**Kick-off: static eliminator bar for narrow webs and conveyors**

Customers who run film, labels and wafer trays on narrow lines lose product to static cling and sparks. They want an ionizing bar that hangs over the line and neutralises the work with air-borne ions.

**Use**
- Work up to 350 mm wide, including its edges, at 100 mm to 1 m from the bar.
- A charged plate at 300 mm falls from 1,000 V to 100 V within 2 s. Residual balance is within ±30 V.
- Operators set the pulse rate at the bar, and see the ion level and an alarm there.
- They replace emitter points by hand, without tools.
- Aim is adjustable by at least ±20° and stays where it is set.
- Touching any one point draws less than 0.1 mA.

**Fit**
- Room: 700 mm long, 80 mm deep, 70 mm high at every aim, excluding the mating cable plug and air tube.
- Mass: 750 g at most, since the arms are light.
- Mounting at each end, on one of two machine types: two M4 holes 23 mm apart on a rear face, or a pad with two M4 holes 10 mm apart and two 2 mm pins, also 10 mm apart, 6 mm from the screws. Pads slide along the machine.
- One 8P8C modular cable brings 24 V DC, earth and signals.
- Air comes by 6 mm tube. Ports are Rc 1/8, so customers can change fittings.

**Conditions**
- Clean dry air or nitrogen, 0.1 to 0.5 MPa, with no leaks at 0.5 MPa and at most 150 l/min in all.
- 0 to 40 °C, 35 to 85% humidity, ozone near the points.

**Business**
- 3,000 a year, with a factory cost of €140 including tooling over three years.
- We have board assembly, a toolroom, moulding presses, plastic welding, resin casting and a test room. Our usual suppliers cover castings, sheet metal, turned parts, extrusions, rubber, springs, plating, printing and cut films.

---

## What the web and the air budget decide

The edges need ions from both sides, so the row of points should overhang the web by about 30 mm at each end: 350 + 60 = 410 mm. Eight points at 60 mm span 420 mm.

A 40 mm pitch would need twelve points. At 0.5 MPa a 0.6 mm jet chokes and passes about 0.32 g/s (discharge coefficient 0.8), or 16 l/min. Eight use 128 l/min; twelve would use 192, over the 150 allowed. A 0.7 mm jet also fails, at 8 × 16 × (0.7/0.6)² = 174 l/min. But the 0.6 mm jet is drawn tapering from 1 mm, and such a nozzle can reach a coefficient of 0.95: 128 × 0.95/0.8 = 152 l/min. Its bore must shrink unless measured jets pass less.

The other load cases are 0.5 MPa in the duct and behind each point, high voltage beside earthed electronics, and plastics that shrink unequally between 40 and 0 °C.

## Where voltage, air and electronics go

| Choice | Alternative | Why it loses |
|---|---|---|
| All points switch polarity together | Fixed positive and negative points | Like points stand 120 mm apart, so work at 100 mm gets stripes |
| Extruded ABS housing | Extruded aluminium | About 120 cm³ of wall: 0.18 kg more, or 0.86 kg, over the limit |
| Moulded air rails | Duct in the extrusion | 24,000 undercut sockets a year to mill |
| Two identical 240 mm rails | One 480 mm rail | A mould twice as long, against the cost aim |
| Potted high-voltage module | Whole electronics room potted | Some 150 cm³ more resin: about 0.2 kg, again over the limit |

The section is 52 × 23 mm. Air runs in the nose and the boards lie behind, with a 1.5 mm partition between them. The housing is open at the front, and the lid behind the rails hooks onto its lips.

Two transformers feed a positive and a negative ladder in a 21 × 268 × 13.2 mm module. The ladders, estimated at 17 kV, work in turn. Four 24 MΩ resistors a side join them, so the unloaded output is 8.5 kV. With eight points at an estimated 4 µA, it falls by 32 µA × 48 MΩ to about 7 kV.

A resistor strip gives every point its own 100 MΩ. Even with 8.5 kV held on the bus, a touch draws 8.5 kV / 100 MΩ = 85 µA. The strip lies in a continuous trough on the lid, under polyurethane. An earthed electrode in that resin shapes the field. At least 2.3 mm of resin separates it from the resistors: 8.5 / 2.3 = 3.7 kV/mm. The module is harder pressed: between a ladder's 17 kV end and the control board lie 3.6 mm of resin and 0.8 mm of air. Over earthed copper that air would see about 17 / (0.8 + 3.6/4) = 10 kV/mm, and it breaks down near 3. Copper must stay clear there, or the gap be filled.

## A duct for 5 bar

One 460 mm lid closes both rails, so the trough has no seam. The duct opening is 16 mm wide, which puts 0.5 × 16 / 2 = 4 N on each millimetre of side seam. On a shear weld 1.6 mm deep that is 2.5 MPa. The pressure also spreads the rail's walls and peels the weld; its strength against both, with creep, must be worked out and burst tested. Ridges across the duct ends melt into the lid and close the seam there. A brass coupler with two O-rings joins the rails.

The air ports are brass, moulded into the end caps. Their hexagons pass the fitting's tightening torque into the cap, whose sleeve and tongues pass it to the housing, so it doesn't rest on the end screws alone.

ABS shrinks about 60 × 10⁻⁶ per kelvin more than glass-filled PBT. Over 550 mm and 20 K that is 0.66 mm. Each rail end is at least 0.6 mm shorter than its bay, which gives about twice that.

## Points that come out by hand

A thread would take several turns and give no clear end. A bayonet locks in 90°. Two spring fingers click behind its stops, and six lobes give grip. A cartridge left unturned shows, because its lobes stand 30° off the others.

At 0.5 MPa a 16 mm bore pushes with 100 N, or 50 N a lug. The lugs are 5 mm wide and 2.4 mm thick, loaded about 1 mm from the stem: 50 × 1 / (5 × 2.4² / 6) = 10 MPa in bending, before the stress rise at the 0.4 mm root radius. The rail's ledge is thinner: 50 × 1.2 / (5 × 1.8² / 6) = 22 MPa. Creep at 40 °C is still to be checked for both.

The same 100 N shoots a cartridge at whoever unlocks it with the air on, or has left it unturned. So safe changing by hand is missed: before release, the bayonet needs a second catch that holds the cartridge until the pressure behind it is gone, and the model doesn't have one. The O-ring opens only after about 2 mm of travel, when the lugs are already in the ledge's slots and nothing stops them. Still to be worked out are where a second stop fits, how far the cartridge must come out for the pressure to fall, and how the hand then frees it. The catch must be tried at 0.5 MPa with the supply left open.

A coil spring makes contact. Compressed by 2 mm at 0.7 N/mm, it presses with 1.4 N. The tungsten tip sits 1.5 mm behind the nozzle face.

## Setting the aim

Each cap turns on a trunnion in its bracket. An M4 screw through an arc slot squeezes the cap between bracket and clamp plate, and the slot ends stop it at ±25°.

Even if all 7.4 N of allowed weight hung at the nose, 37 mm from the pivot, the torque would be 0.27 N·m. Two ends with two faces each, at 11 mm radius and 0.2 friction, need only 31 N a screw.

## Materials and processes at 3,000 a year

| Pieces | Material | Process and what it asks |
|---|---|---|
| Housing | ABS V0 | Extrude, saw, mill; open screw ports, round window corners |
| Rails, rail ends, lid, end caps, module case | PBT-GF30 V0 | Injection mould; draft, cored walls, weld stock on rail and lid |
| Needle holders, nozzle caps | PBT-GF30 V0 | Injection mould; needle as insert, weld ridge |
| Brackets | PA6-GF30 | Injection mould; left and right |
| Air ports, coupler, posts, terminal | Brass C360 | Turn; nickel for air, tin for solder |
| Contact tubes | Phosphor bronze | Turn |
| Contact springs | Stainless 304 | Coil |
| Ground electrode, clamp plates | Stainless 304 | Laser cut; bend the electrode, tap the plates |
| Adapter plates | Aluminium 6061-T6 | Laser cut, drill, tap |
| Boards | FR4 | Etch and assemble |
| Module filling; strip sealant | Epoxy; polyurethane | Pour under vacuum, open side up |
| Overlays, window, label | PET | Die cut |

We buy needles, transformers, pin headers, modular jack, rate switch, fitting, plug, FKM O-rings, spacers, screws, washers and the earth nut.

## Order of assembly

1. Crimp tubes on needles, mould the holders round them, weld on the nozzle caps and fit O-rings.
2. Mould the lid round its posts and the caps round their ports; fit springs, O-rings and clamp plates.
3. Build and pot the module; mount it on the control board with jack and display.
4. Join the rails by the coupler, weld on the lid and leak test.
5. Solder in the strip with its lead, pour the sealant and bed the electrode.
6. Join both halves by the earth and terminal screws, and slide them into the housing.
7. Add rail ends, caps, fitting, plug, cartridges, films, brackets and plates. Test tightness, insulation, output and balance.

## Check against the brief

| Target | Verdict |
|---|---|
| Work 350 mm wide | Met in span, 420 mm; evenness at 100 mm and effect at 1 m to be tested |
| Discharge in 2 s, balance ±30 V | To be tested |
| Pulse rate, ion level and alarm at the bar | Ten-position switch and lamp window provided; lamps and ion sensing aren't in the model yet and must be added |
| Points changed without tools | Missed: push and 90° turn need no tool, but aren't safe with the air on |
| Aim ±20°, held | Range met, ±25°; hold by friction to be tested after warm creep, with tube and cable on |
| Touch under 0.1 mA | Met by calculation, 85 µA; to be measured |
| Room 700 × 80 × 70 mm | Met: 603 × 72 × 60 mm with plates, over the whole aim |
| Mass 750 g | Estimated 680 g; to be weighed |
| Mounting, cable, air ports | Met but for the plates' pin holes: at 2 mm they leave the pins no play and must be enlarged; see the thread below |
| Air 150 l/min | Not shown: 128 to 152 l/min; jet to be sized by measured flow |
| Tight at 0.5 MPa | To be tested on every bar |
| 0 to 40 °C, humidity, ozone | Play covers the shrinkage; insulation in damp air and the nozzles' ageing in ozone to be tested |
| €140 | Not costed, which must be done before release; the extruded housing and the shared rail and cap moulds serve it |

Weak spots I accept:
- The ports are cut from an 8.5 mm core, so the taper thread's crests are full only at the mouth. They need sealing compound.
- On the adapter plates, one screw holds each bracket.
- The potted module can't be repaired, only replaced.
- The ladder voltages are estimates until the first module is measured.

design.py (build123d, millimetres) builds the pieces and their assembly, and ends with product, the parts list, where each made piece names the folder of its shop programs. Its other words: bodies: what moves as one, the first standing still; joins: how the copies of a body hold; joints: a tree, each at 0 in the pose drawn; after: joints that move first; holds_by: the pair that keeps a setting, or hand, or load; stops: copies that meet at the end of a range; followers: pushed along until they touch; order: each copy with the way it comes from, and how far; show: about six seconds of the product at work; stands: false if it is held, hung or bolted down; mounted: what a wall, door or bench holds; comes_out: pulls right out; along: threaded on before the wire is fixed; bends: pressed aside as the other moves; in_place: wound, tied or threaded where it sits; limbs: a latch, tab or flap that bends as part of its piece; yearly: how many are made in a year; spec: the ratings, loads, sizes and flows of such a product; turn: leaves its place by turning; harnesses: wires and cables with their ends, holds and runs, cut to length. Part 1 of 2:

FILE: design.py
"""Static eliminator bar, 600 mm: eight air-fed needle cartridges, 24 V in, pulsed +-7 kV out."""

from math import degrees, radians, sin, tan

from build123d import *


# The bar's frame: x from the socket faces to the back, y along it from its middle, z = 0 at half its thickness.
# Pieces that stand at both ends are drawn for the plugged end (-y).
DEPTH, THICK, SEAM = 52, 23, 13.5
NOSE = THICK / 2
PITCH, NEEDLES = 60, 8
STATIONS = [(i - (NEEDLES - 1) / 2) * PITCH for i in range(NEEDLES)]
DRAFT, LEAST_DRAFT = 1, 0.6
SLOPE = tan(radians(DRAFT))

# Housing
HOUSING_L, WALL = 550, 1.8
CHANNEL_X, CHANNEL_W, CHANNEL_DEEP = 38, 4.5, 0.5
GROOVE_W, GROOVE_DEEP = 6, 1.5
ROOM = NOSE - WALL
WEB_X, WEB_T, RIB = 20, 1.5, 1.2  # partition between high and low voltage
LIP_T, LIP_Z = 1.3, 7  # lips that the rails slide onto
RELIEF_L, RELIEF_W, RELIEF_R = 11.5, 17.4, 3.2  # the lips are cut back for the caps' sleeves
SCREW_PORTS, PILOT_D = [(18.6, 8.1), (18.6, -8.1), (47.6, 0)], 1.7
NOTCHES, NOTCH_W = [(-1, 72), (1, 8)], 10.4  # end, length: room for lead, earth tab and clamp plates
JACK_AT, WINDOW, WINDOW_R = (30.6, 260), (14, 16.5), 1.3  # round corners
SWITCH_AT, SWITCH_HOLE = (32.5, 118.5), 10
PANEL_Y = 125
PANEL_STEPS = [(31.6, 17, 57, 0.5), (32.4, 14, 52, 0.8)]  # x, width, length, depth
LAMP_AT, LAMP_L, LAMP_W, LAMP_DEEP = (25.3, 52.5), 33, 6.5, 0.5
SLIT_X, SLIT_L, SLIT_W = 26.7, 29, 3
FILM = 0.2
LABEL_AT, LABEL = (24.3, -216.7), (20, 111)

# Rail, lid and rail end
RAIL_L, RAIL_WALL = NEEDLES / 2 * PITCH, 2
END_L, END_PLAY = HOUSING_L / 2 - RAIL_L, 0.6  # the housing shrinks more than the rails in the cold
SOCKETS = STATIONS[: NEEDLES // 2]
BOSS_D = 21
WELLS, WELL_D = [-PITCH, -3 * PITCH], 4.5
DIMPLES, DIMPLE_D = [-46, -120, -194], 3.5
SOCKET_D, LEDGE_X, LEDGE_BACK = 16, 4.5, 6.3
STEM_D, STEM_WALL, LUG_D, LUG_W, LUG_T, LOCK_TURN = 11.6, 2, 15.2, 5, 2.4, 90  # bayonet
LUG_X, STOP_X, KEY_PLAY, LEAD_IN = LEDGE_BACK + 0.3, 10.6, 0.2, 0.5
OPEN_TURN = LOCK_TURN + round(degrees(2 * KEY_PLAY / LUG_D), 1)
FINGER_TURN, FINGER_R, FINGER_W, FINGER_T, FINGER_X = 72, 5.5, 3.6, 0.95, 10.7  # detent springs
NUB_R, NUB_L, NUB_FLANK = STEM_D / 2 + KEY_PLAY + 0.25, 1.2, 40  # their nubs ride over the stops and drop in behind them
LID_X, LID_T, LID_W, LID_Y, WELD_LAND = 11, 2.4, 20.4, 230, 2.2
SHEAR_X, SHEAR_Z = LID_X + 1.6, LID_W / 2 - 0.15  # the step of the shear weld, above which the seat centres the lid
RIDGE_W, RIDGE_H, RIDGES = 0.6, 0.5, [-WELD_LAND / 2, WELD_LAND / 2 - LID_Y]  # energy directors
TROUGH_W, TROUGH_X, SEALANT_X = 9.2, WEB_X - 0.3, 19.2
HOOK_X, HOOK_T, HOOK_Z = SEAM + LIP_T + 0.3, 1.2, LID_W / 2 - WELD_LAND  # the hooks leave the weld's land free for the horn
SPIGOT_BORE, SPIGOT_DEEP = 10, 8
COUPLER_X, COUPLER_BORE, COUPLER_D, COUPLER_DEEP = 5.8, 7.2, 7.1, 6
SOCKET_RING, PORT_RING, COUPLER_RING = (13.5, 1.5), (7.5, 1.5), (5.5, 1)  # bore, cord
SQUEEZE = {1.5: 0.2, 1: 0.25}  # by cord
SOCKET_RING_AT, COUPLER_RING_AT = 2.4, 3.4

# Cartridge: z points out of the bar, from the socket's face
GRIP_D, LOBE_D, LOBE_R = 23.2, 26.4, 2.2
FLANGE_T, MOUTH_Z, MOUTH_D = 1.8, 9, 7.5
RIM_T, CHAMBER_D, THROAT_D, THROAT_Z, JET_D, JET_R = 1.5, 10.4, 2.8, 4.5, 0.6, 3.1
NEEDLE_D, NEEDLE_L, POINT_L, TIP_D, TIP_Z = 1, 10, 3, 0.1, 7.5
TAIL_Z = TIP_Z - NEEDLE_L
TUBE_D, TUBE_TOP, TUBE_HEAD, WAIST_D, WAIST_Z, WAIST_L = 2.2, 0.8, 4, 1.7, -1.7, 0.9

# High-voltage parts
SPRING_X, SPRING_L, SPRING_FREE, SPRING_D, SPRING_WIRE = 3.3, 6, 8, 3, 0.3  # presses with 1.4 N
POST_X, POST_L, POST_D, CUP_D, CRIMP_L, STAND_D, POST_PIN = 6.5, 9.6, 4.2, 3.2, 0.7, 1.8, 1
COLLAR_D, COLLAR_Z, COLLAR_L = 5, 5, 1
STRIP_X, STRIP_T, STRIP_W, STRIP_Y = 14.4, 1, 8.6, (-223, 215)
STRIP_SLOT, FLOW_D, FLOW_HOLES = (2.4, 1.2), 2.4, [y + PITCH / 2 for y in STATIONS[:-1]]  # for the posts' pins, and for resin
LEAD_Y, RESISTOR_Z, RESISTORS = -219.5, -1, [y + (16 if y < 0 else -16) for y in STATIONS]
GROUND_T, GROUND_W, GROUND_Y, EARTH_AT, EARTH_W = 0.5, 7.5, 225, (28, -265), 8
GROUND_X, JOGGLE, JOGGLE_ANGLE, LEAD_SLOT = SEALANT_X - GROUND_T, 2, 20, (5.5, 4.5)
JOGGLE_Y, KNEE = GROUND_Y + JOGGLE / tan(radians(JOGGLE_ANGLE)), GROUND_T * tan(radians(JOGGLE_ANGLE / 2))

# Boards
BOARD_T, BOARD_Z, BOARD_X, BOARD_W, BOARD_L = 1.6, -6.4, 34.5, 25.4, HOUSING_L - 5
BOARD_TOP = BOARD_Z + BOARD_T
MODULE, MODULE_AT, MODULE_SCREWS = (21, 268, 13.2), (BOARD_X, -116), (-138, 138)  # potted high-voltage module
HV_BOARD, HV_Z, CASE_WALL, FREEBOARD = (16, 264), 7, 1.4, 0.8
TRANSFORMER, TRANSFORMER_Y = (14, 22, 5.5), 115
PIN_PITCH, HEADER_Y = 2.54, 129.5
HEADER_PINS = [-PIN_PITCH, 0, PIN_PITCH]
RUNG, COLUMN, CHAIN_Y = 4, 2 * PIN_PITCH, [9 + 12 * k for k in range(4)]  # multiplier ladders and their resistors
RUNGS = [((-1) ** k, TRANSFORMER_Y - 16 - k * RUNG) for k in range(12)]  # side, y
TERMINAL_X, TERMINAL_D, TERMINAL_L, TERMINAL_NECK, RING_T = -4, 3.6, 6, 1.3, 0.8
BAY_Z, BAY_Y = HV_Z + BOARD_T + COLLAR_L + RIB, (-32, 7)  # recess for the terminal and the lead's ring
TERMINAL_Z = BAY_Z - RIB + TERMINAL_NECK
SPACER_L, SPACERS = 8, [(36.5, 40), (36.5, 104), (28.5, 132)]
DISPLAY_AT, DISPLAY, DISPLAY_Z = (32.5, 90), (18, 116), BOARD_TOP + SPACER_L
DISPLAY_SOCKET_Y, DISPLAY_NETS = 182, ["GND", "+5V", "DATA", "CLOCK", "LATCH", "RATE1", "RATE2", "RATE4", "RATE8"]
PEG_X, PEG_PITCH, PEG_HOLE = 3.5, 11.43, 3.2  # the jack's snap pegs
PEGS = [(JACK_AT[0] + PEG_X, JACK_AT[1] + side * PEG_PITCH / 2) for side in (1, -1)]
BOARD_HOLES = [EARTH_AT, *[(MODULE_AT[0], MODULE_AT[1] + y) for y in MODULE_SCREWS], *SPACERS]

# End cap and air port
CAP_T, CAP_WALL = 5, 1.8
CAP_ROOM = CAP_T - CAP_WALL
BAR_END = HOUSING_L / 2 + CAP_T
PIVOT_X, PIVOT_D, CLAMP_R, AIM = 37, 15, 11, 25
PIN_D, PIN_L, CLAMP_T, CLAMP_W, CLAMP_SINK, KEEPER_T = 5, 5.7, 4, 9, 5, 0.5
FRICTION_RING = (4.5, 2)  # keeps the clamp plate where it is while its screw is out
SLEEVE_L, SLEEVE_WALL, TONGUE_L, TONGUE_X = 8, 1.35, 5, (33, 45)  # the cap's spigots in the housing
PIPE_D, PIPE_PITCH, PIPE_L = 9.728, 0.907, 9.5  # Rc 1/8, ISO 7-1; cut at 1:16 and sealed with compound, but drawn parallel
PORT_AF, PORT_HEX, PORT_D, PORT_HEAD, PORT_BORE = 14, 10, 13, 13, 5.5
CORE_D, CORE_L, PIPE_SINK = 8.5, PIPE_L + 2, 10
PORT_L = CAP_ROOM + END_L + 6.5
PORT_RING_AT, PORT_PLACE = PORT_L - 2.8, Location((NOSE, -CAP_ROOM, 0), (-90, 0, 30))
PORT_Y = BAR_END - CAP_WALL
FITTING_D, FITTING_L = 11.5, 18

# Bracket: x and z from the pivot, y from the cap's face
BRACKET_GAP, BRACKET_FACE, FOOT_OUT = 1, 5.5, 21
FRONT, REACH, FOOT_W, FOOT_T, SOLE_T = 14.5, 24, 32, 5, 4
SLOT_W, SLOT_L, SLOT_Y, SLOT_PITCH = 4.5, 11, 13.5, 23  # for M4
SOLE_SLOTS, SOLE_END = (-10.5, 9.5), 14
TAB_X, TAB_L, TAB_W, TAB_T = 15.3, 10, 7.5, 6.5
INDEX_AT, INDEX_D = (-6.5, -3.2), 1.6

# Adapter plate: x from the pivot, y from its own middle
PLATE_X, PLATE_L, PLATE_W, PLATE_T, PLATE_CORNER = -15.5, 65, 25, 6, 3
PLATE_Y = BAR_END + 9
PLATE_HOLES, PLATE_PITCH = [(-38, 4.5), (-32, 2)], 10  # x, diameter
AXIS_Z = PLATE_T + REACH

WASHER_T, LOCK_T = 0.8, 0.9
UP = (Align.CENTER, Align.CENTER, Align.MIN)
DOWN = (Align.CENTER, Align.CENTER, Align.MAX)
FROM_X = (Align.MIN, Align.CENTER)


def turned(*points):
    """A solid of revolution about z from (radius, z) points."""
    with BuildPart() as body:
        with BuildSketch(Plane.XZ):
            Polygon(*points, align=None)
        revolve(axis=Axis.Z)
    return body.part


def seal_groove(bore, ring, land, z):
    """The four (radius, z) corners of an O-ring's groove, in rising z."""
    root, half = bore / 2 - (1 - SQUEEZE[ring[1]]) * ring[1], 2 * ring[1] / 3
    return [(land, z - half), (root, z - half), (root, z + half), (land, z + half)]


def seal_bore(d, depth, lead):
    """A bore along z whose mouth is wider by lead a side, at 20 degrees, to ease an O-ring in (ISO 3601-2)."""
    return turned((0, 0), (d / 2 + lead, 0), (d / 2, lead / tan(radians(20))), (d / 2, depth), (0, depth))


def bar_section(inset=0):
    with BuildSketch() as section:
        with Locations((DEPTH / 2, 0)):
            SlotOverall(DEPTH - 2 * inset, THICK - 2 * inset)
        with Locations((CHANNEL_X, NOSE), (CHANNEL_X, -NOSE)):
            Rectangle(CHANNEL_W + 2 * inset, 2 * (CHANNEL_DEEP + inset), mode=Mode.SUBTRACT)
        with Locations((DEPTH, 0)):
            RectangleRounded(2 * (GROOVE_DEEP + inset), GROOVE_W + 2 * inset, 0.5, mode=Mode.SUBTRACT)
    return section.sketch


def nose_section(radius, centre=NOSE, back=SEAM):
    """A half round about x = centre, whose sides run on to x = back."""
    with BuildSketch() as section:
        with BuildLine():
            ThreePointArc((centre, radius), (centre - radius, 0), (centre, -radius))
            Polyline((centre, -radius), (back, -radius), (back, radius), (centre, radius))
        make_face()
    return section.sketch


def housing_section():
    with BuildSketch() as rooms:
        with Locations((DEPTH / 2, 0)):
            SlotOverall(DEPTH - 2 * WALL, 2 * ROOM)
        with Locations((SEAM + LIP_T, 0)):
            Rectangle(DEPTH - GROOVE_DEEP - WALL - SEAM - LIP_T, THICK, align=FROM_X, mode=Mode.INTERSECT)
        with Locations((SEAM, 0)):
            Rectangle(2 * LIP_T, 2 * LIP_Z)
        with Locations((WEB_X, 0)):
            Rectangle(WEB_T, THICK, align=FROM_X, mode=Mode.SUBTRACT)
        for z in (BOARD_Z - RIB / 2, BOARD_TOP + 0.3 + RIB / 2):  # guide slots for the board
            with Locations((WEB_X + WEB_T, z)):
                Rectangle(1.4, RIB, align=FROM_X, mode=Mode.SUBTRACT)
            with Locations((BOARD_X + BOARD_W / 2 - 1.2, z)):
                Rectangle(4, RIB, align=FROM_X, mode=Mode.SUBTRACT)
        with Locations((WEB_X, ROOM), (WEB_X, -ROOM)):  # the corners behind the screw ports are solid
            Rectangle(1, 1, mode=Mode.SUBTRACT)
        for port, opening in zip(SCREW_PORTS, (225, 135, 180)):
            with Locations(Location(port, opening)):
                Circle(PILOT_D / 2 + RIB, mode=Mode.SUBTRACT)
                Circle(PILOT_D / 2)
                Rectangle(2.2, PILOT_D / 2, align=FROM_X)
    with BuildSketch() as section:
        add(bar_section())
        Rectangle(2 * SEAM, 2 * THICK, mode=Mode.SUBTRACT)
        add(rooms.sketch, mode=Mode.SUBTRACT)
    return section.sketch


def make_housing():
    top = Plane.XY.offset(NOSE)
    with BuildPart() as housing:
        with BuildSketch(Plane.XZ):
            add(housing_section())
        extrude(amount=HOUSING_L / 2, both=True)
        for x, width, length, depth in PANEL_STEPS:
            with BuildSketch(top), Locations((x, PANEL_Y)):
                RectangleRounded(width, length, WINDOW_R)
            extrude(amount=-depth, mode=Mode.SUBTRACT)
        with BuildSketch(top), Locations(LAMP_AT):
            SlotOverall(LAMP_L, LAMP_W, rotation=90)
        extrude(amount=-LAMP_DEEP, mode=Mode.SUBTRACT)
        with BuildSketch(top):
            with Locations(JACK_AT):
                RectangleRounded(*WINDOW, WINDOW_R)
            with Locations(SWITCH_AT):
                Circle(SWITCH_HOLE / 2)
            with Locations((SLIT_X, LAMP_AT[1])):
                SlotOverall(SLIT_L, SLIT_W, rotation=90)
        extrude(amount=-WALL, mode=Mode.SUBTRACT)
        with BuildSketch(Plane.YZ.offset(WEB_X)):
            for side, length in NOTCHES:
                with Locations((side * HOUSING_L / 2, 0)):
                    SlotOverall(2 * length, NOTCH_W)
        extrude(amount=2 * WEB_T, mode=Mode.SUBTRACT)
        with BuildSketch(Plane.YZ.offset(SEAM)), GridLocations(HOUSING_L, 0, 2, 1):
            RectangleRounded(2 * RELIEF_L, RELIEF_W, RELIEF_R)
        extrude(amount=LIP_T, mode=Mode.SUBTRACT)
    return housing.part


def keyhole():
    """Passes the stem, lugs and nubs of a cartridge, seen along the needle."""
    with BuildSketch() as key:
        Rectangle(2 * LUG_D, LUG_W + 2 * KEY_PLAY, rotation=-LOCK_TURN)
        Circle(LUG_D / 2 + KEY_PLAY, mode=Mode.INTERSECT)
        Circle(STEM_D / 2 + KEY_PLAY)
        SlotOverall(2 * (NUB_R + KEY_PLAY), FINGER_W, rotation=FINGER_TURN - LOCK_TURN)
    return key.sketch


def bayonet_stop():
    """Stands behind the ledge: one lug meets it locked, the other open, and a nub rides over its inside."""
    corner = (LUG_W / 2 + KEY_PLAY, LUG_W / 2)
    with BuildPart() as stop:
        with BuildSketch(Plane.XY.offset(LEDGE_BACK)), Locations(corner):
            Polygon((0, 0), (5, 0), (5, 1), (1.8, 4.4), (1.8, 6.5), (0, 6.5), align=None)
        extrude(amount=STOP_X - LEDGE_BACK, taper=LEAST_DRAFT)
        with Locations((0, 0, LEDGE_BACK)):
            Cone(STEM_D / 2 + KEY_PLAY, STEM_D / 2 + KEY_PLAY + 0.05, STOP_X - LEDGE_BACK, align=UP, mode=Mode.SUBTRACT)
    return stop.part


def port_passage():
    """Leads the air from the port's socket under the lid's seat."""
    with BuildPart() as passage:
        with BuildSketch(Plane.XZ.offset(RAIL_L - SPIGOT_DEEP)):
            with Locations((NOSE, 0)):
                Circle(SPIGOT_BORE / 2)
            Rectangle(2 * (LID_X - RIB), THICK, mode=Mode.INTERSECT)
        extrude(amount=-5, taper=DRAFT)
    return passage.part


def coupler_socket():
    with BuildPart() as socket, Locations(Plane.XZ * Pos(COUPLER_X, 0)):
        add(seal_bore(COUPLER_BORE, COUPLER_DEEP, 0.4))
        Cylinder(COUPLER_BORE / 2 - 1.2, COUPLER_DEEP + 2, align=UP)
    return socket.part


def weld_ridges():
    """Energy directors, which melt into the lid and close the seam across both ends of a rail's duct."""
    with BuildPart() as ridges:
        with BuildSketch(), Locations(*[(LID_X, y) for y in RIDGES]):
            Polygon((0, -RIDGE_W / 2), (RIDGE_H, 0), (0, RIDGE_W / 2), align=None)
        extrude(amount=SHEAR_Z, both=True)
    return ridges.part


def make_rail():
    inner, bulkhead = NOSE - RAIL_WALL, RAIL_L - SPIGOT_DEEP
    sockets = [Plane.YZ * Pos(y, 0) for y in SOCKETS]
    wells = [Plane.YZ * Pos(y, 0) for y in WELLS]
    with BuildPart() as rail:
        with BuildSketch(Plane.XZ):
            add(nose_section(NOSE))
        extrude(amount=RAIL_L)
        with Locations(*sockets):
            Cone(BOSS_D / 2, BOSS_D / 2 + 9 * SLOPE, 9, align=UP)
        with BuildPart(mode=Mode.SUBTRACT):  # air duct
            with BuildSketch(Plane.XZ):
                add(nose_section(inner))
            extrude(amount=RAIL_L)
            with BuildSketch(Plane.YZ.offset(SEAM)), Locations((-LID_Y / 2, 0)):
                Rectangle(LID_Y - 2 * WELD_LAND, LID_W - 2 * WELD_LAND)
            extrude(amount=-SEAM, taper=DRAFT, mode=Mode.INTERSECT)
            with Locations(*sockets):
                Cone(BOSS_D / 2, BOSS_D / 2 - 0.5, LEDGE_BACK, align=UP, mode=Mode.SUBTRACT)
            with Locations(*wells):
                Cone(4, 3.8, 5.5, align=UP, mode=Mode.SUBTRACT)
            with BuildSketch(Plane.YZ):  # boss for the coupler
                Rectangle(2 * COUPLER_DEEP + 3.2, COUPLER_BORE + 3)
            extrude(amount=LID_X - 0.3, taper=DRAFT, mode=Mode.SUBTRACT)
        for x, width in ((LID_X, 2 * SHEAR_Z), (SHEAR_X, LID_W)):  # seat of the lid, which is welded to its floor and walls
            with BuildSketch(Plane.YZ.offset(x)):
                Rectangle(2 * LID_Y + END_PLAY, width)
            extrude(amount=SEAM, mode=Mode.SUBTRACT)
        add(weld_ridges())
        with BuildSketch(Plane.XZ.offset(RAIL_L)):  # cored out round the port's socket
            add(nose_section(inner, back=2 * NOSE))
        extrude(amount=-SPIGOT_DEEP, taper=DRAFT, mode=Mode.SUBTRACT)
        with Locations(Plane.XZ.offset(bulkhead) * Pos(NOSE, 0)):
            with Locations((0, 0, -1.5)):
                Cone(6.6, 6.4, SPIGOT_DEEP + 1.5, align=UP)
        with Locations(Location((NOSE, -RAIL_L, 0), (-90, 0, 0))):
            add(seal_bore(SPIGOT_BORE, SPIGOT_DEEP, 0.5), mode=Mode.SUBTRACT)
        add([port_passage(), coupler_socket()], mode=Mode.SUBTRACT)
        with Locations(*wells):
            Cone(WELL_D / 2, WELL_D / 2 - 0.2, 4, align=UP, mode=Mode.SUBTRACT)
            Cylinder(7, 0.3, align=UP, mode=Mode.SUBTRACT)
        with Locations(*[Plane.YZ * Pos(y, 0) for y in DIMPLES]):
            Cylinder(DIMPLE_D / 2, 0.5, align=UP, mode=Mode.SUBTRACT)
        r, key = SOCKET_D / 2, STEM_D / 2 + KEY_PLAY
        with BuildSketch(*sockets):
            add(keyhole())
        extrude(amount=LEDGE_BACK, mode=Mode.SUBTRACT)
        with Locations(*sockets):
            add(turned((0, 0), (r + 0.4, 0), (r, 0.8), (r, LEDGE_X), (key + LEAD_IN, LEDGE_X), (key - LEAD_IN, LEDGE_X + 2 * LEAD_IN),
                       (0, LEDGE_X + 2 * LEAD_IN)), mode=Mode.SUBTRACT)
            with PolarLocations(0, 2):
                add(bayonet_stop())
    return rail.part


def make_contact_post(cupped=True):
    """Its cup guides the spring and is crimped on the last coil; the strip is soldered on its pin."""
    r, collar, stand, pin = POST_D / 2, COLLAR_D / 2, STAND_D / 2, POST_PIN / 2
    seat, shoulder = SPRING_X + SPRING_L - POST_X, STRIP_X - POST_X
    with BuildPart() as post:
        add(turned((0, 0), (r, 0), (r, COLLAR_Z), (collar, COLLAR_Z), (collar, COLLAR_Z + COLLAR_L), (stand, COLLAR_Z + COLLAR_L),
                   (stand, shoulder), (pin, shoulder), (pin, POST_L), (0, POST_L)))
        if cupped:
            Cylinder(CUP_D / 2, seat - CRIMP_L, align=UP, mode=Mode.SUBTRACT)
            Cylinder(SPRING_D / 2, seat, align=UP, mode=Mode.SUBTRACT)
    return post.part


def post_places():
    return [Plane.YZ * Pos(y, 0, POST_X) for y in STATIONS]


def make_contact_spring():
    with BuildPart() as spring:  # its coils are drawn as a tube
        Cylinder(SPRING_D / 2, SPRING_L, align=UP)
        Hole(SPRING_D / 2 - SPRING_WIRE)
    return spring.part


def trough(level):
    """The room on the lid's back that takes strip and sealant."""
    with BuildPart() as room:
        with BuildSketch(Plane.YZ.offset(LID_X + LID_T)):
            Rectangle(2 * (LID_Y - 1.4), TROUGH_W)
        extrude(amount=level - LID_X - LID_T, taper=-LEAST_DRAFT)
    return room.part


def make_duct_lid():
    """One lid closes both rails and ties them together, so its trough has no seam."""
    neck, wall = LIP_Z - 0.2, TROUGH_W / 2 + RIB
    with BuildPart() as lid:
        with BuildSketch(Plane.XZ):
            Polygon((LID_X, 0), (LID_X, SHEAR_Z), (SHEAR_X, SHEAR_Z), (SHEAR_X, LID_W / 2), (LID_X + LID_T - 0.1, LID_W / 2),
                    (LID_X + LID_T, neck), (HOOK_X - 0.05, neck), (HOOK_X, HOOK_Z), (HOOK_X + HOOK_T, HOOK_Z), (HOOK_X + HOOK_T, wall),
                    (TROUGH_X, wall - 0.1), (TROUGH_X, 0), align=None)
            mirror(about=Plane.XZ)
        extrude(amount=LID_Y, both=True)
        with BuildSketch(Plane.YZ.offset(LID_X)):
            Rectangle(2 * LID_Y, THICK)
        extrude(amount=TROUGH_X, taper=DRAFT, mode=Mode.INTERSECT)
        add([trough(TROUGH_X), weld_ridges(), Rot(180, 0, 0) * weld_ridges()], mode=Mode.SUBTRACT)
        with Locations(*post_places()):
            add(make_contact_post(cupped=False), mode=Mode.SUBTRACT)
    return lid.part


def make_rail_end():
    post = SPIGOT_BORE / 2 + 0.4
    with BuildPart() as end:
        with BuildSketch(Plane.XZ):
            add(nose_section(NOSE))
            add(nose_section(NOSE - RAIL_WALL), mode=Mode.SUBTRACT)
        extrude(amount=END_L / 2, both=True)
        with BuildPart():  # ribs with hooks
            with BuildSketch(Plane.XZ):
                Polygon((2.8, post), (HOOK_X + HOOK_T, post + 0.2), (HOOK_X + HOOK_T, HOOK_Z), (HOOK_X, HOOK_Z), (HOOK_X, LIP_Z - 0.2),
                        (SEAM, LIP_Z - 0.2), (SEAM, NOSE - 1), (8, NOSE - 1.5), align=None)
                mirror(about=Plane.XZ)
            extrude(amount=END_L / 2, both=True)
            with BuildSketch(Plane.YZ), Locations((RELIEF_L + 1.5 - END_L / 2, 0), (END_L / 2 - 4, 0)):
                Rectangle(2.2, THICK)
            extrude(amount=TROUGH_X, taper=DRAFT, mode=Mode.INTERSECT)
        with BuildSketch(Plane.YZ.offset(2 * SEAM)):
            Rectangle(END_L - END_PLAY + SEAM * SLOPE, 2 * THICK)
        extrude(amount=-2 * SEAM, taper=LEAST_DRAFT, mode=Mode.INTERSECT)
        with Locations(Plane.YZ):
            Cylinder(DIMPLE_D / 2, 0.5, align=UP, mode=Mode.SUBTRACT)
    return end.part


def cartridge_place(y):
    return Plane((0, y, AXIS_Z), x_dir=(0, 1, 0), z_dir=(-1, 0, 0)).location


def grip_outline():
    with BuildSketch() as grip:
        Circle(GRIP_D / 2)
        with PolarLocations(LOBE_D / 2 - LOBE_R, 6):
            Circle(LOBE_R)
        fillet(grip.vertices().filter_by(lambda v: Vector(v).length < GRIP_D / 2 + 0.1), 3)
    return grip.sketch


def detent_finger():
    """A leaf spring on the holder's stem, with its nub toward +x."""
    root, tip, rise = 0.3 - LEDGE_X, -FINGER_X, NUB_R - FINGER_R + 0.2
    foot = 0.2 + rise / tan(radians(NUB_FLANK))
    with BuildPart() as finger:
        with BuildSketch(Plane.XY.offset(root)), Locations((FINGER_R - FINGER_T / 2, 0)):
            Rectangle(FINGER_T, FINGER_W)
        extrude(amount=tip - root, taper=LEAST_DRAFT)
        with BuildSketch(Plane.XY.offset(tip)):
            Polygon((NUB_R - rise, -foot), (NUB_R, -0.2), (NUB_R, 0.2), (NUB_R - rise, foot), align=None)
        extrude(amount=NUB_L)
        add(turned((FINGER_R - 0.3, tip), (NUB_R + 0.1, tip), (NUB_R + 0.1, tip + 0.8)), mode=Mode.SUBTRACT)
    return finger.part


def weld_ring():
    """The holder's energy director, which melts into the cap's rim; the horn bears on the flange right behind it."""
    r = (GRIP_D - RIM_T) / 2
    return turned((r - RIDGE_W / 2, FLANGE_T), (r + RIDGE_W / 2, FLANGE_T), (r, FLANGE_T + RIDGE_H))


def make_needle_holder():
    land, stem, lug, tail, ring = SOCKET_D / 2 - 0.1, STEM_D / 2, LUG_D / 2, -LUG_X - LUG_T, CHAMBER_D / 2 - 0.05
    shoulder, hole, bore = 0.3 - LEDGE_X, NEEDLE_D / 2, STEM_D / 2 - STEM_WALL
    with BuildPart() as holder:
        with BuildSketch():
            add(grip_outline())
            Circle(ring, mode=Mode.SUBTRACT)
        extrude(amount=FLANGE_T)
        add(weld_ring())
        add(turned((bore + 0.1, tail), (stem - LEAD_IN, tail), (stem, tail + LEAD_IN), (stem, shoulder), (land, shoulder),
                   *seal_groove(SOCKET_D, SOCKET_RING, land, -SOCKET_RING_AT), (land, FLANGE_T),
                   (ring, FLANGE_T), (ring, FLANGE_T + 1), (ring - 1, FLANGE_T + 1), (ring - 1, FLANGE_T),
                   (2, FLANGE_T), (1.8, FLANGE_T + 1.4), (hole, FLANGE_T + 1.4), (hole, TAIL_Z), (2.3, TAIL_Z), (2.4, 0), (bore, 0)))
        add(make_contact_tube(), mode=Mode.SUBTRACT)
        with BuildPart():  # lugs, with a radius at the root
            with BuildSketch(Plane.XZ) as section:
                Polygon((stem - 1, tail), (lug - LEAD_IN, tail), (lug, tail + LEAD_IN), (lug, -LUG_X), (stem - 0.05, -LUG_X),
                        (stem - 0.05, shoulder), (stem - 1, shoulder), align=None)
                fillet(section.vertices().sort_by_distance((stem, -LUG_X))[0], 0.4)
            revolve(axis=Axis.Z)
            Box(2 * LUG_D, LUG_W, 2 * FINGER_X, mode=Mode.INTERSECT)
        with BuildSketch(Plane.XY.offset(tail)):  # frees the fingers
            Rectangle(LUG_D, FINGER_W + 2.1, rotation=-FINGER_TURN)
        extrude(amount=shoulder - tail, taper=LEAST_DRAFT, mode=Mode.SUBTRACT)
        with PolarLocations(0, 2, -FINGER_TURN):
            add(detent_finger())
        with Locations((JET_R, 0)):  # meters the air: 16 l/min at 5 bar
            Cone(JET_D / 2 + 0.2, JET_D / 2, FLANGE_T, align=UP, mode=Mode.SUBTRACT)
    return holder.part


def make_nozzle_cap():
    chamber, rim, roof = CHAMBER_D / 2, GRIP_D / 2 - RIM_T, MOUTH_Z - 1.6
    with BuildPart() as cap:
        with BuildSketch(Plane.XY.offset(FLANGE_T)):
            add(grip_outline())
        extrude(amount=MOUTH_Z - FLANGE_T, taper=2 * DRAFT)
        fillet(cap.edges().group_by(Axis.Z)[-1], 1)
        add(turned((chamber + 1.3, FLANGE_T), (rim, FLANGE_T), (rim - 0.2, roof), (chamber + 1.5, roof)), mode=Mode.SUBTRACT)
        add(turned((0, FLANGE_T), (chamber, FLANGE_T), (chamber, THROAT_Z), (chamber - 0.1, THROAT_Z + 1.4), (chamber - 1.5, THROAT_Z),
                   (THROAT_D / 2, THROAT_Z), (THROAT_D / 2, THROAT_Z + 1.2), (MOUTH_D / 2 - 1, THROAT_Z + 1.5),
                   (MOUTH_D / 2, MOUTH_Z), (0, MOUTH_Z)), mode=Mode.SUBTRACT)
        add(weld_ring(), mode=Mode.SUBTRACT)
    return cap.part


def make_needle():
    return turned((0, 0), (TIP_D / 2, 0), (NEEDLE_D / 2, -POINT_L), (NEEDLE_D / 2, -NEEDLE_L), (0, -NEEDLE_L))


def make_contact_tube():
    """Crimped on the needle; its waist keys it in the holder, and its head meets the spring."""
    r, head, waist, bore = TUBE_D / 2, TUBE_HEAD / 2, WAIST_D / 2, NEEDLE_D / 2
    return turned((0, -SPRING_X), (head, -SPRING_X), (head, TAIL_Z), (r, TAIL_Z), (r, WAIST_Z), (waist, WAIST_Z), (waist, WAIST_Z + WAIST_L),
                  (r, WAIST_Z + WAIST_L), (r, TUBE_TOP), (bore, TUBE_TOP), (bore, TAIL_Z), (0, TAIL_Z - 0.3))


def make_air_port(bored=True):
    land, head, core = SPIGOT_BORE / 2 - 0.1, PORT_D / 2, CORE_D / 2
    with BuildPart() as port:
        with BuildSketch():
            RegularPolygon(PORT_AF / 2, 6, major_radius=False)
        extrude(amount=PORT_HEX)
        add(turned((0, PORT_HEX), (head + 0.4, PORT_HEX), (head, PORT_HEX + 0.4), (head, PORT_HEAD), (land, PORT_HEAD + head - land),
                   *seal_groove(SPIGOT_BORE, PORT_RING, land, PORT_RING_AT), (land, PORT_L - 0.8), (land - 0.4, PORT_L), (0, PORT_L)))
        if bored:
            add(turned((0, 0), (PIPE_SINK / 2, 0), (PIPE_D / 2, (PIPE_SINK - PIPE_D) / 2), (PIPE_D / 2, PIPE_L), (core, PIPE_L), (core, CORE_L),
                       (PORT_BORE / 2, CORE_L + 0.5), (PORT_BORE / 2, PORT_L), (0, PORT_L)), mode=Mode.SUBTRACT)
    return port.part


def make_coupler():
    land, half = COUPLER_D / 2, COUPLER_DEEP - 0.2
    with BuildPart() as coupler:
        add(turned((2, 0), (land, 0), *seal_groove(COUPLER_BORE, COUPLER_RING, land, COUPLER_RING_AT),
                   (land, half - 0.6), (land - 0.3, half), (2, half)))
        mirror(about=Plane.XY)
    return coupler.part


def make_end_cap():
    outer, floor, pivot = Plane.XZ.offset(CAP_T), Plane.XZ.offset(CAP_ROOM), (PIVOT_X, 0)
    sweep = AIM - degrees(0.15 / CLAMP_R)
    swing = CLAMP_R * sin(radians(AIM)) + CLAMP_W / 2 + 0.1
    arc = CenterArc(pivot, CLAMP_R, 180 - sweep, 2 * sweep)
    with BuildPart() as cap:
        with BuildSketch(Plane.XZ):
            add(bar_section())
        with BuildSketch(outer):
            add(bar_section(inset=CAP_T * SLOPE))
        loft()
        fillet(cap.edges().group_by(Axis.Y)[0].filter_by_position(Axis.X, -1, CHANNEL_X - CHANNEL_W), 0.4)
        with BuildSketch(Plane.XZ):  # room for the clamp plate, whose walls stop its thread at the slot's ends
            with Locations(pivot):
                Circle(CLAMP_R + CLAMP_W / 2)
            with Locations((DEPTH / 2, 0)):
                SlotOverall(DEPTH - THICK + 2 * swing, 2 * swing, mode=Mode.INTERSECT)
            with Locations((DEPTH, 0)):
                SlotOverall(2 * (DEPTH - SCREW_PORTS[2][0]) + 7, 7, mode=Mode.SUBTRACT)
        extrude(amount=CAP_ROOM, taper=DRAFT, mode=Mode.SUBTRACT)
        with BuildSketch(Plane.XZ) as sleeve:  # moulded round the port, and keyed between the housing's screw ports
            with Locations((NOSE, 0)):
                RegularPolygon(PORT_AF / 2 + SLEEVE_WALL, 6, major_radius=False, rotation=30)
            fillet(sleeve.vertices(), 2)
        extrude(amount=-SLEEVE_L, taper=LEAST_DRAFT)
        add(PORT_PLACE * make_air_port(bored=False), mode=Mode.SUBTRACT)
        with BuildSketch(floor):  # with the sleeve, two tongues pass the fitting's torque to the housing
            with Locations((DEPTH / 2, 0)):
                for inset, mode in ((WALL + 0.1, Mode.ADD), (WALL + 1.6, Mode.SUBTRACT)):
                    SlotOverall(DEPTH - 2 * inset, THICK - 2 * inset, mode=mode)
            with Locations((TONGUE_X[0], 0)):
                Rectangle(TONGUE_X[1] - TONGUE_X[0], THICK, align=FROM_X, mode=Mode.INTERSECT)
        extrude(amount=-CAP_ROOM - TONGUE_L, taper=LEAST_DRAFT)
        with BuildSketch(floor), Locations(pivot):  # pin for the clamp plate
            Circle(PIN_D / 2 - 0.15)
        extrude(amount=-PIN_L, taper=LEAST_DRAFT)
        with Locations(floor.offset(-PIN_L) * Pos(pivot)):
            Cone(0.96, 0.9, 6.5, align=UP, mode=Mode.SUBTRACT)
        with BuildSketch(floor), Locations((PIVOT_X + 6.8, 0)):  # stops the control board
            Rectangle(1.4, 15)
        extrude(amount=END_PLAY - CAP_ROOM - (HOUSING_L - BOARD_L) / 2, taper=DRAFT)
        with BuildSketch(outer), Locations(pivot):  # trunnion
            Circle(PIVOT_D / 2 - 0.15)
            Circle(PIVOT_D / 2 - 1.7, mode=Mode.SUBTRACT)
        extrude(amount=2.8)
        with BuildSketch(outer):
            with Locations((NOSE, 0)):
                Circle(FITTING_D / 2 + 0.4)
            SlotArc(arc, 4.3)  # its ends stop the aim
        extrude(amount=-CAP_WALL, mode=Mode.SUBTRACT)
        with Locations(outer), Locations(*SCREW_PORTS):
            CounterBoreHole(1.2, 2.3, 2)
        with BuildSketch(outer), Locations((24.5, NOSE), (24.5, -NOSE)):  # index notches
            Rectangle(3, 1.6)
        extrude(amount=-1.5, mode=Mode.SUBTRACT)
    return cap.part


def make_clamp_plate():
    with BuildPart() as plate:
        with BuildSketch():
            with Locations((0.5 - CLAMP_R / 2, 0)):
                RectangleRounded(CLAMP_R + CLAMP_W, CLAMP_W, 4)
            Circle(PIN_D / 2, mode=Mode.SUBTRACT)
        extrude(amount=CLAMP_T)
        with Locations(Location((-CLAMP_R, 0, 0), (180, 0, 0))):
            CounterSinkHole(2, CLAMP_SINK / 2, counter_sink_angle=90)  # M4
    return plate.part


def bracket_outline():
    half = FOOT_W / 2
    with BuildSketch() as outline:
        Polygon((-FRONT, -REACH), (SOLE_END, -REACH), (REACH, -half), (REACH, half), (-FRONT, half), align=None)
        fillet(outline.vertices().group_by(Axis.X)[0].sort_by(Axis.Y)[-1], 7)
    return outline.sketch


def rear_foot_pockets():
    back, rows = Plane.YZ.offset(REACH), (-SLOT_PITCH / 2, SLOT_PITCH / 2)
    with BuildPart() as pockets:
        with BuildSketch(back):
            with Locations((-11, 0)):
                Rectangle(15.5, 14)
            with Locations((-3, 0)):
                Rectangle(4.5, TAB_W, mode=Mode.SUBTRACT)
            with Locations(*[(-4.8, z) for z in rows]):
                Rectangle(3.2, 5.5)
        extrude(amount=1.6 - FOOT_T, taper=DRAFT)
        with BuildSketch(back), Locations((2.5, 0)):
            Rectangle(TAB_L + 1.5, TAB_W - 3)
        extrude(amount=TAB_X + 2 - REACH, taper=DRAFT)
        with BuildSketch(back), Locations(*[(-SLOT_Y, z) for z in rows]):
            SlotOverall(SLOT_L + 0.2, SLOT_W + 0.2)
        extrude(amount=-FOOT_T, taper=DRAFT)
    return pockets.part


def side_foot_slots():
    with BuildPart() as slots:
        with BuildSketch(Plane.XY.offset(-REACH)), Locations(*[(x, -SLOT_Y) for x in SOLE_SLOTS]):
            SlotOverall(SLOT_L + 0.2, SLOT_W + 0.2, rotation=90)
        extrude(amount=SOLE_T + 0.5, taper=DRAFT)
    return slots.part


def make_left_bracket():
    inside, back, sole = Plane.XZ.offset(BRACKET_GAP), Plane.YZ.offset(REACH), Plane.XY.offset(-REACH)
    with BuildPart() as bracket:
        with BuildSketch(inside):
            add(bracket_outline())
        extrude(amount=BRACKET_FACE - BRACKET_GAP, taper=DRAFT)
        fillet(bracket.edges().group_by(Axis.Y)[0], 0.8)
        with BuildPart() as rear_foot:
            with BuildSketch(inside), Locations((REACH, 0)):
                Rectangle(2 * FOOT_T, FOOT_W)
            extrude(amount=FOOT_OUT - BRACKET_GAP, taper=LEAST_DRAFT)
            fillet(rear_foot.edges().group_by(Axis.Y)[0].filter_by(Axis.X), 5)
            split(bisect_by=back, keep=Keep.BOTTOM)
        with BuildPart() as side_foot:
            with BuildSketch(inside), Locations(((SOLE_END - FRONT) / 2, -REACH)):
                Rectangle(SOLE_END + FRONT, 2 * (SOLE_T + (SLOT_Y - BRACKET_GAP) * tan(radians(LEAST_DRAFT))))
            extrude(amount=FOOT_OUT - BRACKET_GAP, taper=LEAST_DRAFT)
            fillet(side_foot.edges().group_by(Axis.Y)[0].filter_by(Axis.Z), 4)
            split(bisect_by=sole)
        with BuildSketch(inside):
            offset(bracket_outline(), -2)
            with Locations((REACH, 0)):
                Rectangle(2 * FOOT_T, 2 * REACH, mode=Mode.SUBTRACT)
        extrude(amount=2.2, mode=Mode.SUBTRACT)
        with BuildSketch(Plane.XZ.offset(BRACKET_FACE - 1)):  # the hub bears on the end cap
            Circle(PIVOT_D / 2 + 2)
            Rectangle(FRONT - 0.3, 8, align=(Align.MAX, Align.CENTER))
        extrude(amount=1 - BRACKET_FACE, taper=DRAFT)
        with BuildPart() as tab:  # reaches over the bar's back
            with BuildSketch(Plane.XZ.offset(BRACKET_FACE - 1)), Locations((TAB_X, 0)):
                Rectangle(TAB_T, TAB_W, align=FROM_X)
            extrude(amount=1 - BRACKET_FACE - TAB_L, taper=DRAFT)
            chamfer(tab.edges().group_by(Axis.Y)[-1].sort_by(Axis.X)[-1], 3.8)
        add([rear_foot_pockets(), side_foot_slots()], mode=Mode.SUBTRACT)
        with Locations((*INDEX_AT, FOOT_W / 2)):  # index dot
            Cylinder(INDEX_D / 2, 0.25, align=DOWN, mode=Mode.SUBTRACT)
        with Locations(Plane.XZ):
            Cone(PIVOT_D / 2, PIVOT_D / 2 + 0.1, BRACKET_FACE, align=UP, mode=Mode.SUBTRACT)
            with Locations((-CLAMP_R, 0)):
                Cone(2.1, 2.2, BRACKET_FACE, align=UP, mode=Mode.SUBTRACT)
    return bracket.part


def make_right_bracket():
    return mirror(make_left_bracket(), Plane.XZ)


def make_adapter_plate():
    with BuildPart() as plate:
        with Locations((PLATE_X, 0)):
            Box(PLATE_L, PLATE_W, PLATE_T, align=UP)
        chamfer(plate.edges().filter_by(Axis.Z), PLATE_CORNER)
        for x, d in [*PLATE_HOLES, (SOLE_SLOTS[0], 4)]:  # the last pair is tapped M4, one for each end of the bar
            with Locations((x, 0)), GridLocations(0, PLATE_PITCH, 1, 2):
                Hole(d / 2)
    return plate.part


def make_ground_electrode():
    """Bedded in the sealant; its tail steps over the trough's end, and its tab is bolted to the control board."""
    t, tail, end = GROUND_T, GROUND_X + JOGGLE, EARTH_AT[1] - EARTH_W / 2
    with BuildPart() as electrode:
        with BuildSketch() as edge:
            bends = [(GROUND_X, -GROUND_Y), (tail, -JOGGLE_Y), (tail + t, KNEE - JOGGLE_Y), (GROUND_X + t, KNEE - GROUND_Y)]
            Polygon((GROUND_X, GROUND_Y), *bends[:2], (tail, end), (tail + t, end), *bends[2:], (GROUND_X + t, GROUND_Y), align=None)
            for corner, radius in zip(bends, (2 * t, t, 2 * t, t)):
                fillet(edge.vertices().sort_by_distance(corner)[0], radius)
        extrude(amount=GROUND_W / 2, both=True)
        fillet(electrode.edges().group_by(Axis.Y)[-1].filter_by(Axis.X), 3)
        with BuildSketch(Plane.XZ.offset(-EARTH_AT[1])) as tab:
            with Locations((tail, BOARD_TOP)):
                Rectangle(EARTH_AT[0] + EARTH_W / 2 - tail, -BOARD_TOP, align=Align.MIN)
            with Locations((tail + t, BOARD_TOP + t)):
                Rectangle(DEPTH, THICK, align=Align.MIN, mode=Mode.SUBTRACT)
            for k, radius in ((1, t), (0, 2 * t)):
                fillet(tab.vertices().sort_by_distance((tail, BOARD_TOP))[k], radius)
        extrude(amount=EARTH_W / 2, both=True)
        with BuildSketch(Plane.YZ.offset(GROUND_X)), Locations((LEAD_Y, 0)):
            SlotOverall(*LEAD_SLOT)
        extrude(amount=t, mode=Mode.SUBTRACT)
        with Locations(EARTH_AT):
            Hole(1.7)
    return electrode.part


def make_resistor_strip():
    with BuildPart() as strip:
        with BuildSketch():
            with Locations((STRIP_Y[0], 0)):
                RectangleRounded(STRIP_Y[1] - STRIP_Y[0], STRIP_W, 1, align=FROM_X)
            with Locations(*[(y, 0) for y in STATIONS]):
                SlotOverall(*STRIP_SLOT, mode=Mode.SUBTRACT)
            with Locations(*[(y, 0) for y in FLOW_HOLES]):
                Circle(FLOW_D / 2, mode=Mode.SUBTRACT)
        extrude(amount=STRIP_T)
    return strip.part


def make_sealant():
    with BuildPart() as sealant:
        add(trough(SEALANT_X))
        add(make_ground_electrode(), mode=Mode.SUBTRACT)
        with Locations(*post_places()):
            add(make_contact_post(), mode=Mode.SUBTRACT)
        with BuildSketch(Plane.YZ.offset(STRIP_X)), Locations((STRIP_Y[0], 0)):
            Rectangle(STRIP_Y[1] - STRIP_Y[0], STRIP_W, align=FROM_X)
        extrude(amount=STRIP_T, mode=Mode.SUBTRACT)
        with Locations(Plane.YZ.offset(STRIP_X + STRIP_T)):  # the resistors and the lead lie in it
            with Locations(*[(y, RESISTOR_Z) for y in RESISTORS]):
                Box(12, 6, 1, align=UP, mode=Mode.SUBTRACT)
            with Locations((LEAD_Y, 0)):
                Cylinder(1.1, TROUGH_X, align=UP, mode=Mode.SUBTRACT)
    return sealant.part


def circuit_board(at, size, holes, pins=(), hole_d=3.2):
    with BuildPart() as board:
        with BuildSketch():
            with Locations(at):
                RectangleRounded(*size, 1)
            with Locations(*holes):
                Circle(hole_d / 2, mode=Mode.SUBTRACT)
            for pin in pins:
                with Locations(pin):
                    Circle(0.5, mode=Mode.SUBTRACT)
        extrude(amount=BOARD_T)
    return board.part


def header_pins(at=(0, 0)):
    return [(at[0] + x, at[1] + side * HEADER_Y) for side in (1, -1) for x in HEADER_PINS]


def make_control_board():
    return circuit_board((BOARD_X, 0), (BOARD_W, BOARD_L), BOARD_HOLES + PEGS, header_pins(MODULE_AT))


def make_display_board():
    return circuit_board(DISPLAY_AT, DISPLAY, SPACERS)


def make_multiplier_board():
    return circuit_board((0, 0), HV_BOARD, [(-TERMINAL_X, 0)], header_pins(), hole_d=TERMINAL_D + 0.2)


def make_terminal(tapped=True):
    """The module's output: soldered into its board; glue on its collar seals the case for the pour."""
    r, collar, under = TERMINAL_D / 2, COLLAR_D / 2, -TERMINAL_NECK - COLLAR_L
    with BuildPart() as terminal:
        add(turned((0, -TERMINAL_L), (r, -TERMINAL_L), (r, under), (collar, under), (collar, -TERMINAL_NECK), (r, -TERMINAL_NECK),
                   (r, -0.2), (r - 0.1, 0), (0, 0)))
        if tapped:  # M2, blind, so that no resin gets in
            add(turned((0, 0), (1, 0), (1, -3.9), (0.8, -3.9), (0.8, -4.7), (0, -5.2)), mode=Mode.SUBTRACT)
    return terminal.part


def terminal_bay(wall=0):
    with BuildPart() as bay:
        with BuildSketch(Plane.XY.offset(BAY_Z - wall)), Locations((TERMINAL_X - 4, sum(BAY_Y) / 2)):
            RectangleRounded(17 + 2 * wall, BAY_Y[1] - BAY_Y[0] + 2 * wall, 1 + wall)
        extrude(amount=5, taper=-DRAFT)
    return bay.part


def module_room():
    width, length, height = MODULE
    with BuildPart() as room:
        with BuildSketch():
            RectangleRounded(width - 2 * CASE_WALL, length - 2 * CASE_WALL, 1)
        extrude(amount=height - CASE_WALL, taper=DRAFT)
        fillet(room.edges().group_by(Axis.Z)[-1], 0.5)
        for z, gap, thick in ((HV_Z, HV_BOARD[0] + 0.3, 0.8), (HV_Z + BOARD_T, HV_BOARD[0] - 2, 1)):  # ribs centre and carry the board
            with BuildSketch(Plane.XY.offset(z)), GridLocations(gap + 3, 2 * TRANSFORMER_Y, 2, 2):
                Rectangle(3, thick)
            extrude(amount=height - z, taper=-LEAST_DRAFT, mode=Mode.SUBTRACT)
        add(terminal_bay(RIB), mode=Mode.SUBTRACT)
    return room.part


def make_module_case():
    width, length, height = MODULE
    with BuildPart() as case:
        with BuildSketch():
            RectangleRounded(width, length, 1 + CASE_WALL)
        extrude(amount=height, taper=DRAFT)
        fillet(case.edges().group_by(Axis.Z)[-1], 0.5 + CASE_WALL)
        with BuildSketch():  # webs to the screw bosses, which stand outside the resin
            Rectangle(2, 2 * MODULE_SCREWS[1])
        extrude(amount=5, taper=DRAFT)
        with Locations(*[(0, y) for y in MODULE_SCREWS]):
            Cone(3, 2.9, 6, align=UP)
            Cone(1.2, 1.14, 6, align=UP, mode=Mode.SUBTRACT)
        add([module_room(), terminal_bay()], mode=Mode.SUBTRACT)
        with Locations((TERMINAL_X, 0)):
            Hole(TERMINAL_D / 2 + 0.05)
    return case.part


def make_potting():
    with BuildPart() as potting:
        add(module_room())
        split(bisect_by=Plane.XY.offset(FREEBOARD))
        with BuildSketch(Plane.XY.offset(HV_Z)):
            RectangleRounded(*HV_BOARD, 1)
        extrude(amount=BOARD_T, mode=Mode.SUBTRACT)
        with Locations(Location((0, 0, HV_Z), (0, 180, 0))):  # transformers, capacitors, diodes and resistors lie in it
            for size, places in ((TRANSFORMER, [(0, TRANSFORMER_Y)]), ((2.3, 5.7, 2.2), [(side * COLUMN, y) for side, y in RUNGS]),
                                 ((6.5, 3.2, 2.6), [(0, y - RUNG / 2) for side, y in RUNGS]), ((5.4, 11.2, 1), [(0, y) for y in CHAIN_Y])):
                with Locations(*[(x, way * y) for x, y in places for way in (1, -1)]):
                    Box(*size, align=UP, mode=Mode.SUBTRACT)
        with Locations((0, HEADER_Y), (0, -HEADER_Y)):
            add(make_header(), mode=Mode.SUBTRACT)
        with Locations((TERMINAL_X, 0, TERMINAL_Z)):
            add(make_terminal(tapped=False), mode=Mode.SUBTRACT)
    return potting.part

def make_end_overlay():
    front, back, end = SEAM + 1, CHANNEL_X - CHANNEL_W / 2 - 0.3, HOUSING_L / 2 - 0.3
    with BuildPart() as overlay:
        with BuildSketch():
            Polygon((front, 207), (23, 215.5), (back, 215.5), (back, end), (front, end), align=None)
            with Locations(JACK_AT):
                RectangleRounded(WINDOW[0] + 0.4, WINDOW[1] + 0.4, WINDOW_R, mode=Mode.SUBTRACT)
        extrude(amount=FILM)
    return overlay.part


def make_switch_overlay():
    x, width, length, depth = PANEL_STEPS[1]
    with BuildPart() as overlay:
        with BuildSketch():
            with Locations((x, PANEL_Y)):
                RectangleRounded(width - 0.4, length - 0.4, WINDOW_R)
            with Locations(SWITCH_AT):
                Circle(SWITCH_HOLE / 2, mode=Mode.SUBTRACT)
        extrude(amount=FILM)
    return overlay.part


def make_lamp_window():
    with BuildPart() as window:
        with BuildSketch():
            SlotOverall(LAMP_L - 0.3, LAMP_W - 0.3, rotation=90)
        extrude(amount=FILM)
    return window.part


def make_label():
    with BuildPart() as label:
        with BuildSketch():
            RectangleRounded(*LABEL, 1)
        extrude(amount=FILM)
    return label.part


# Bought parts
def make_transformer():
    width, length, height = TRANSFORMER
    with BuildPart() as transformer:
        Box(width, length, 2, align=UP)  # terminal base
        Box(width, length - 6, height - 1, align=UP)  # ferrite
        Box(width - 5, length - 10, height, align=UP)  # windings
    return transformer.part


def make_header():
    with BuildPart() as header:
        Box(len(HEADER_PINS) * PIN_PITCH, PIN_PITCH, HV_Z, align=UP)
        with Locations(*[(x, 0, HV_Z / 2) for x in HEADER_PINS]):
            Box(0.64, 0.64, HV_Z + 2 * BOARD_T + 2)
    return header.part


def make_jack():
    with BuildPart() as jack:
        Box(14.5, 16.5, 14, align=UP)
        with BuildSketch(Plane.XY.offset(14)):  # 8P8C plug and its latch, IEC 60603-7
            for depth, width in ((6.9, 11.9), (8.5, 6.2), (10.6, 4.1)):
                with Locations((-5.3, 0)):
                    Rectangle(depth, width, align=FROM_X)
        extrude(amount=-13, mode=Mode.SUBTRACT)
        with Locations((PEG_X, 0)), GridLocations(0, PEG_PITCH, 1, 2):
            Cylinder(PEG_HOLE / 2 - 0.05, 3, align=DOWN)
    return jack.part


def make_switch_body():
    with BuildPart() as body:
        Box(7.3, 7.1, 2.5, align=UP)
        with Locations((0, 0, 1)):
            Cylinder(2.3, 2, align=UP, mode=Mode.SUBTRACT)
    return body.part


def make_switch_rotor():
    with BuildPart() as rotor:
        with Locations((0, 0, 1)):
            Cylinder(2.25, 2, align=UP)
        with Locations((0, 0, 3)):
            Box(3.4, 0.7, 1.6, mode=Mode.SUBTRACT)
    return rotor.part


def make_fitting():
    r, thread = FITTING_D / 2, PIPE_D / 2
    with BuildPart() as fitting:
        add(turned((0, -7), (thread, -7), (thread, 0.5), (r, 1), (r, FITTING_L - 0.4), (r - 0.4, FITTING_L),
                   (4.5, FITTING_L), (4.5, FITTING_L - 3), (5, FITTING_L - 3), (5, FITTING_L - 5), (3.1, FITTING_L - 5), (3.1, 5), (0, 5)))
        with BuildSketch():
            RegularPolygon(2, 6, major_radius=False)
        extrude(amount=7, both=True, mode=Mode.SUBTRACT)
    return fitting.part


def make_fitting_collar():
    return turned((3.1, -4), (4.95, -4), (4.95, -3), (4.5, -3), (4.5, 3), (FITTING_D / 2, 3), (FITTING_D / 2, 4.5), (3.1, 4.5))


def make_plug():
    with BuildPart() as plug:
        Cylinder(PIPE_D / 2, 8, align=DOWN)
        chamfer(plug.edges().filter_by(GeomType.CIRCLE), 0.5)
        with BuildSketch():
            RegularPolygon(2.5, 6, major_radius=False)
        extrude(amount=-4, mode=Mode.SUBTRACT)
    return plug.part


def make_o_ring(bore, cord):
    return Torus((bore + cord) / 2, cord / 2)


def make_pan_screw(d, length, head, high):
    with BuildPart() as screw:
        Cylinder(head / 2, high, align=UP)
        fillet(screw.edges().sort_by(Axis.Z)[-1], high / 2)
        Cylinder(d / 2, length, align=DOWN)
        with BuildSketch(Plane.XY.offset(high)):
            Rectangle(d, d / 4)
            Rectangle(d / 4, d)
        extrude(amount=-0.6 * high, mode=Mode.SUBTRACT)
    return screw.part


def make_cap_screw():
    with BuildPart() as screw:
        Cylinder(3.5, 4, align=UP)
        chamfer(screw.edges().sort_by(Axis.Z)[-1], 0.4)
        Cylinder(2, 10, align=DOWN)
        with BuildSketch(Plane.XY.offset(4)):
            RegularPolygon(1.5, 6, major_radius=False)
        extrude(amount=-2.2, mode=Mode.SUBTRACT)
    return screw.part


def make_washer(bore, d, t):
    return turned((bore / 2, 0), (d / 2, 0), (d / 2, t), (bore / 2, t))


def make_lock_washer():
    with BuildPart() as washer:
        add(turned((2.05, 0), (3.8, 0), (3.8, LOCK_T), (2.05, LOCK_T)))
        with Locations(Location((3.8, 0, LOCK_T / 2), (30, 0, 0))):
            Box(4, 0.3, 4, mode=Mode.SUBTRACT)
    return washer.part


def make_hexagon(length):
    """M3 nut or spacer."""
    with BuildPart() as nut:
        with BuildSketch():
            RegularPolygon(2.75, 6, major_radius=False)
            Circle(1.5, mode=Mode.SUBTRACT)
        extrude(amount=length)
    return nut.part


if __name__ == "__main__":
    bar, flip, on_washers = Pos(0, 0, AXIS_Z), Rot(180, 0, 0), Pos(0, 0, WASHER_T + LOCK_T)
    ends = [bar, bar * flip]
    pivot = bar * Pos(PIVOT_X, 0, 0)
    cartridges = [cartridge_place(y) for y in STATIONS]
    strip = bar * Plane.YZ.offset(STRIP_X).location
    caps = [end * Pos(0, -HOUSING_L / 2) for end in ends]
    ports = [place * PORT_PLACE * flip for place in caps]
    coupler = bar * Location((COUPLER_X, 0, 0), (90, 0, 0))
    clamps = [end * Location((PIVOT_X - CLAMP_R, -BAR_END - BRACKET_FACE, 0), (90, 0, 0)) for end in ends]
    pins = [end * Location((PIVOT_X, -PORT_Y, 0), (-90, 0, 0)) for end in ends]
    soles = [Pos(PIVOT_X + SOLE_SLOTS[0], side * (PLATE_Y + PLATE_PITCH / 2), PLATE_T + SOLE_T) for side in (-1, 1)]
    switch = bar * Pos(*SWITCH_AT, DISPLAY_Z + BOARD_T)
    module = bar * Pos(*MODULE_AT, BOARD_TOP)
    multiplier = module * Location((0, 0, HV_Z + BOARD_T), (0, 180, 0))
    terminal = module * Pos(TERMINAL_X, 0, TERMINAL_Z)
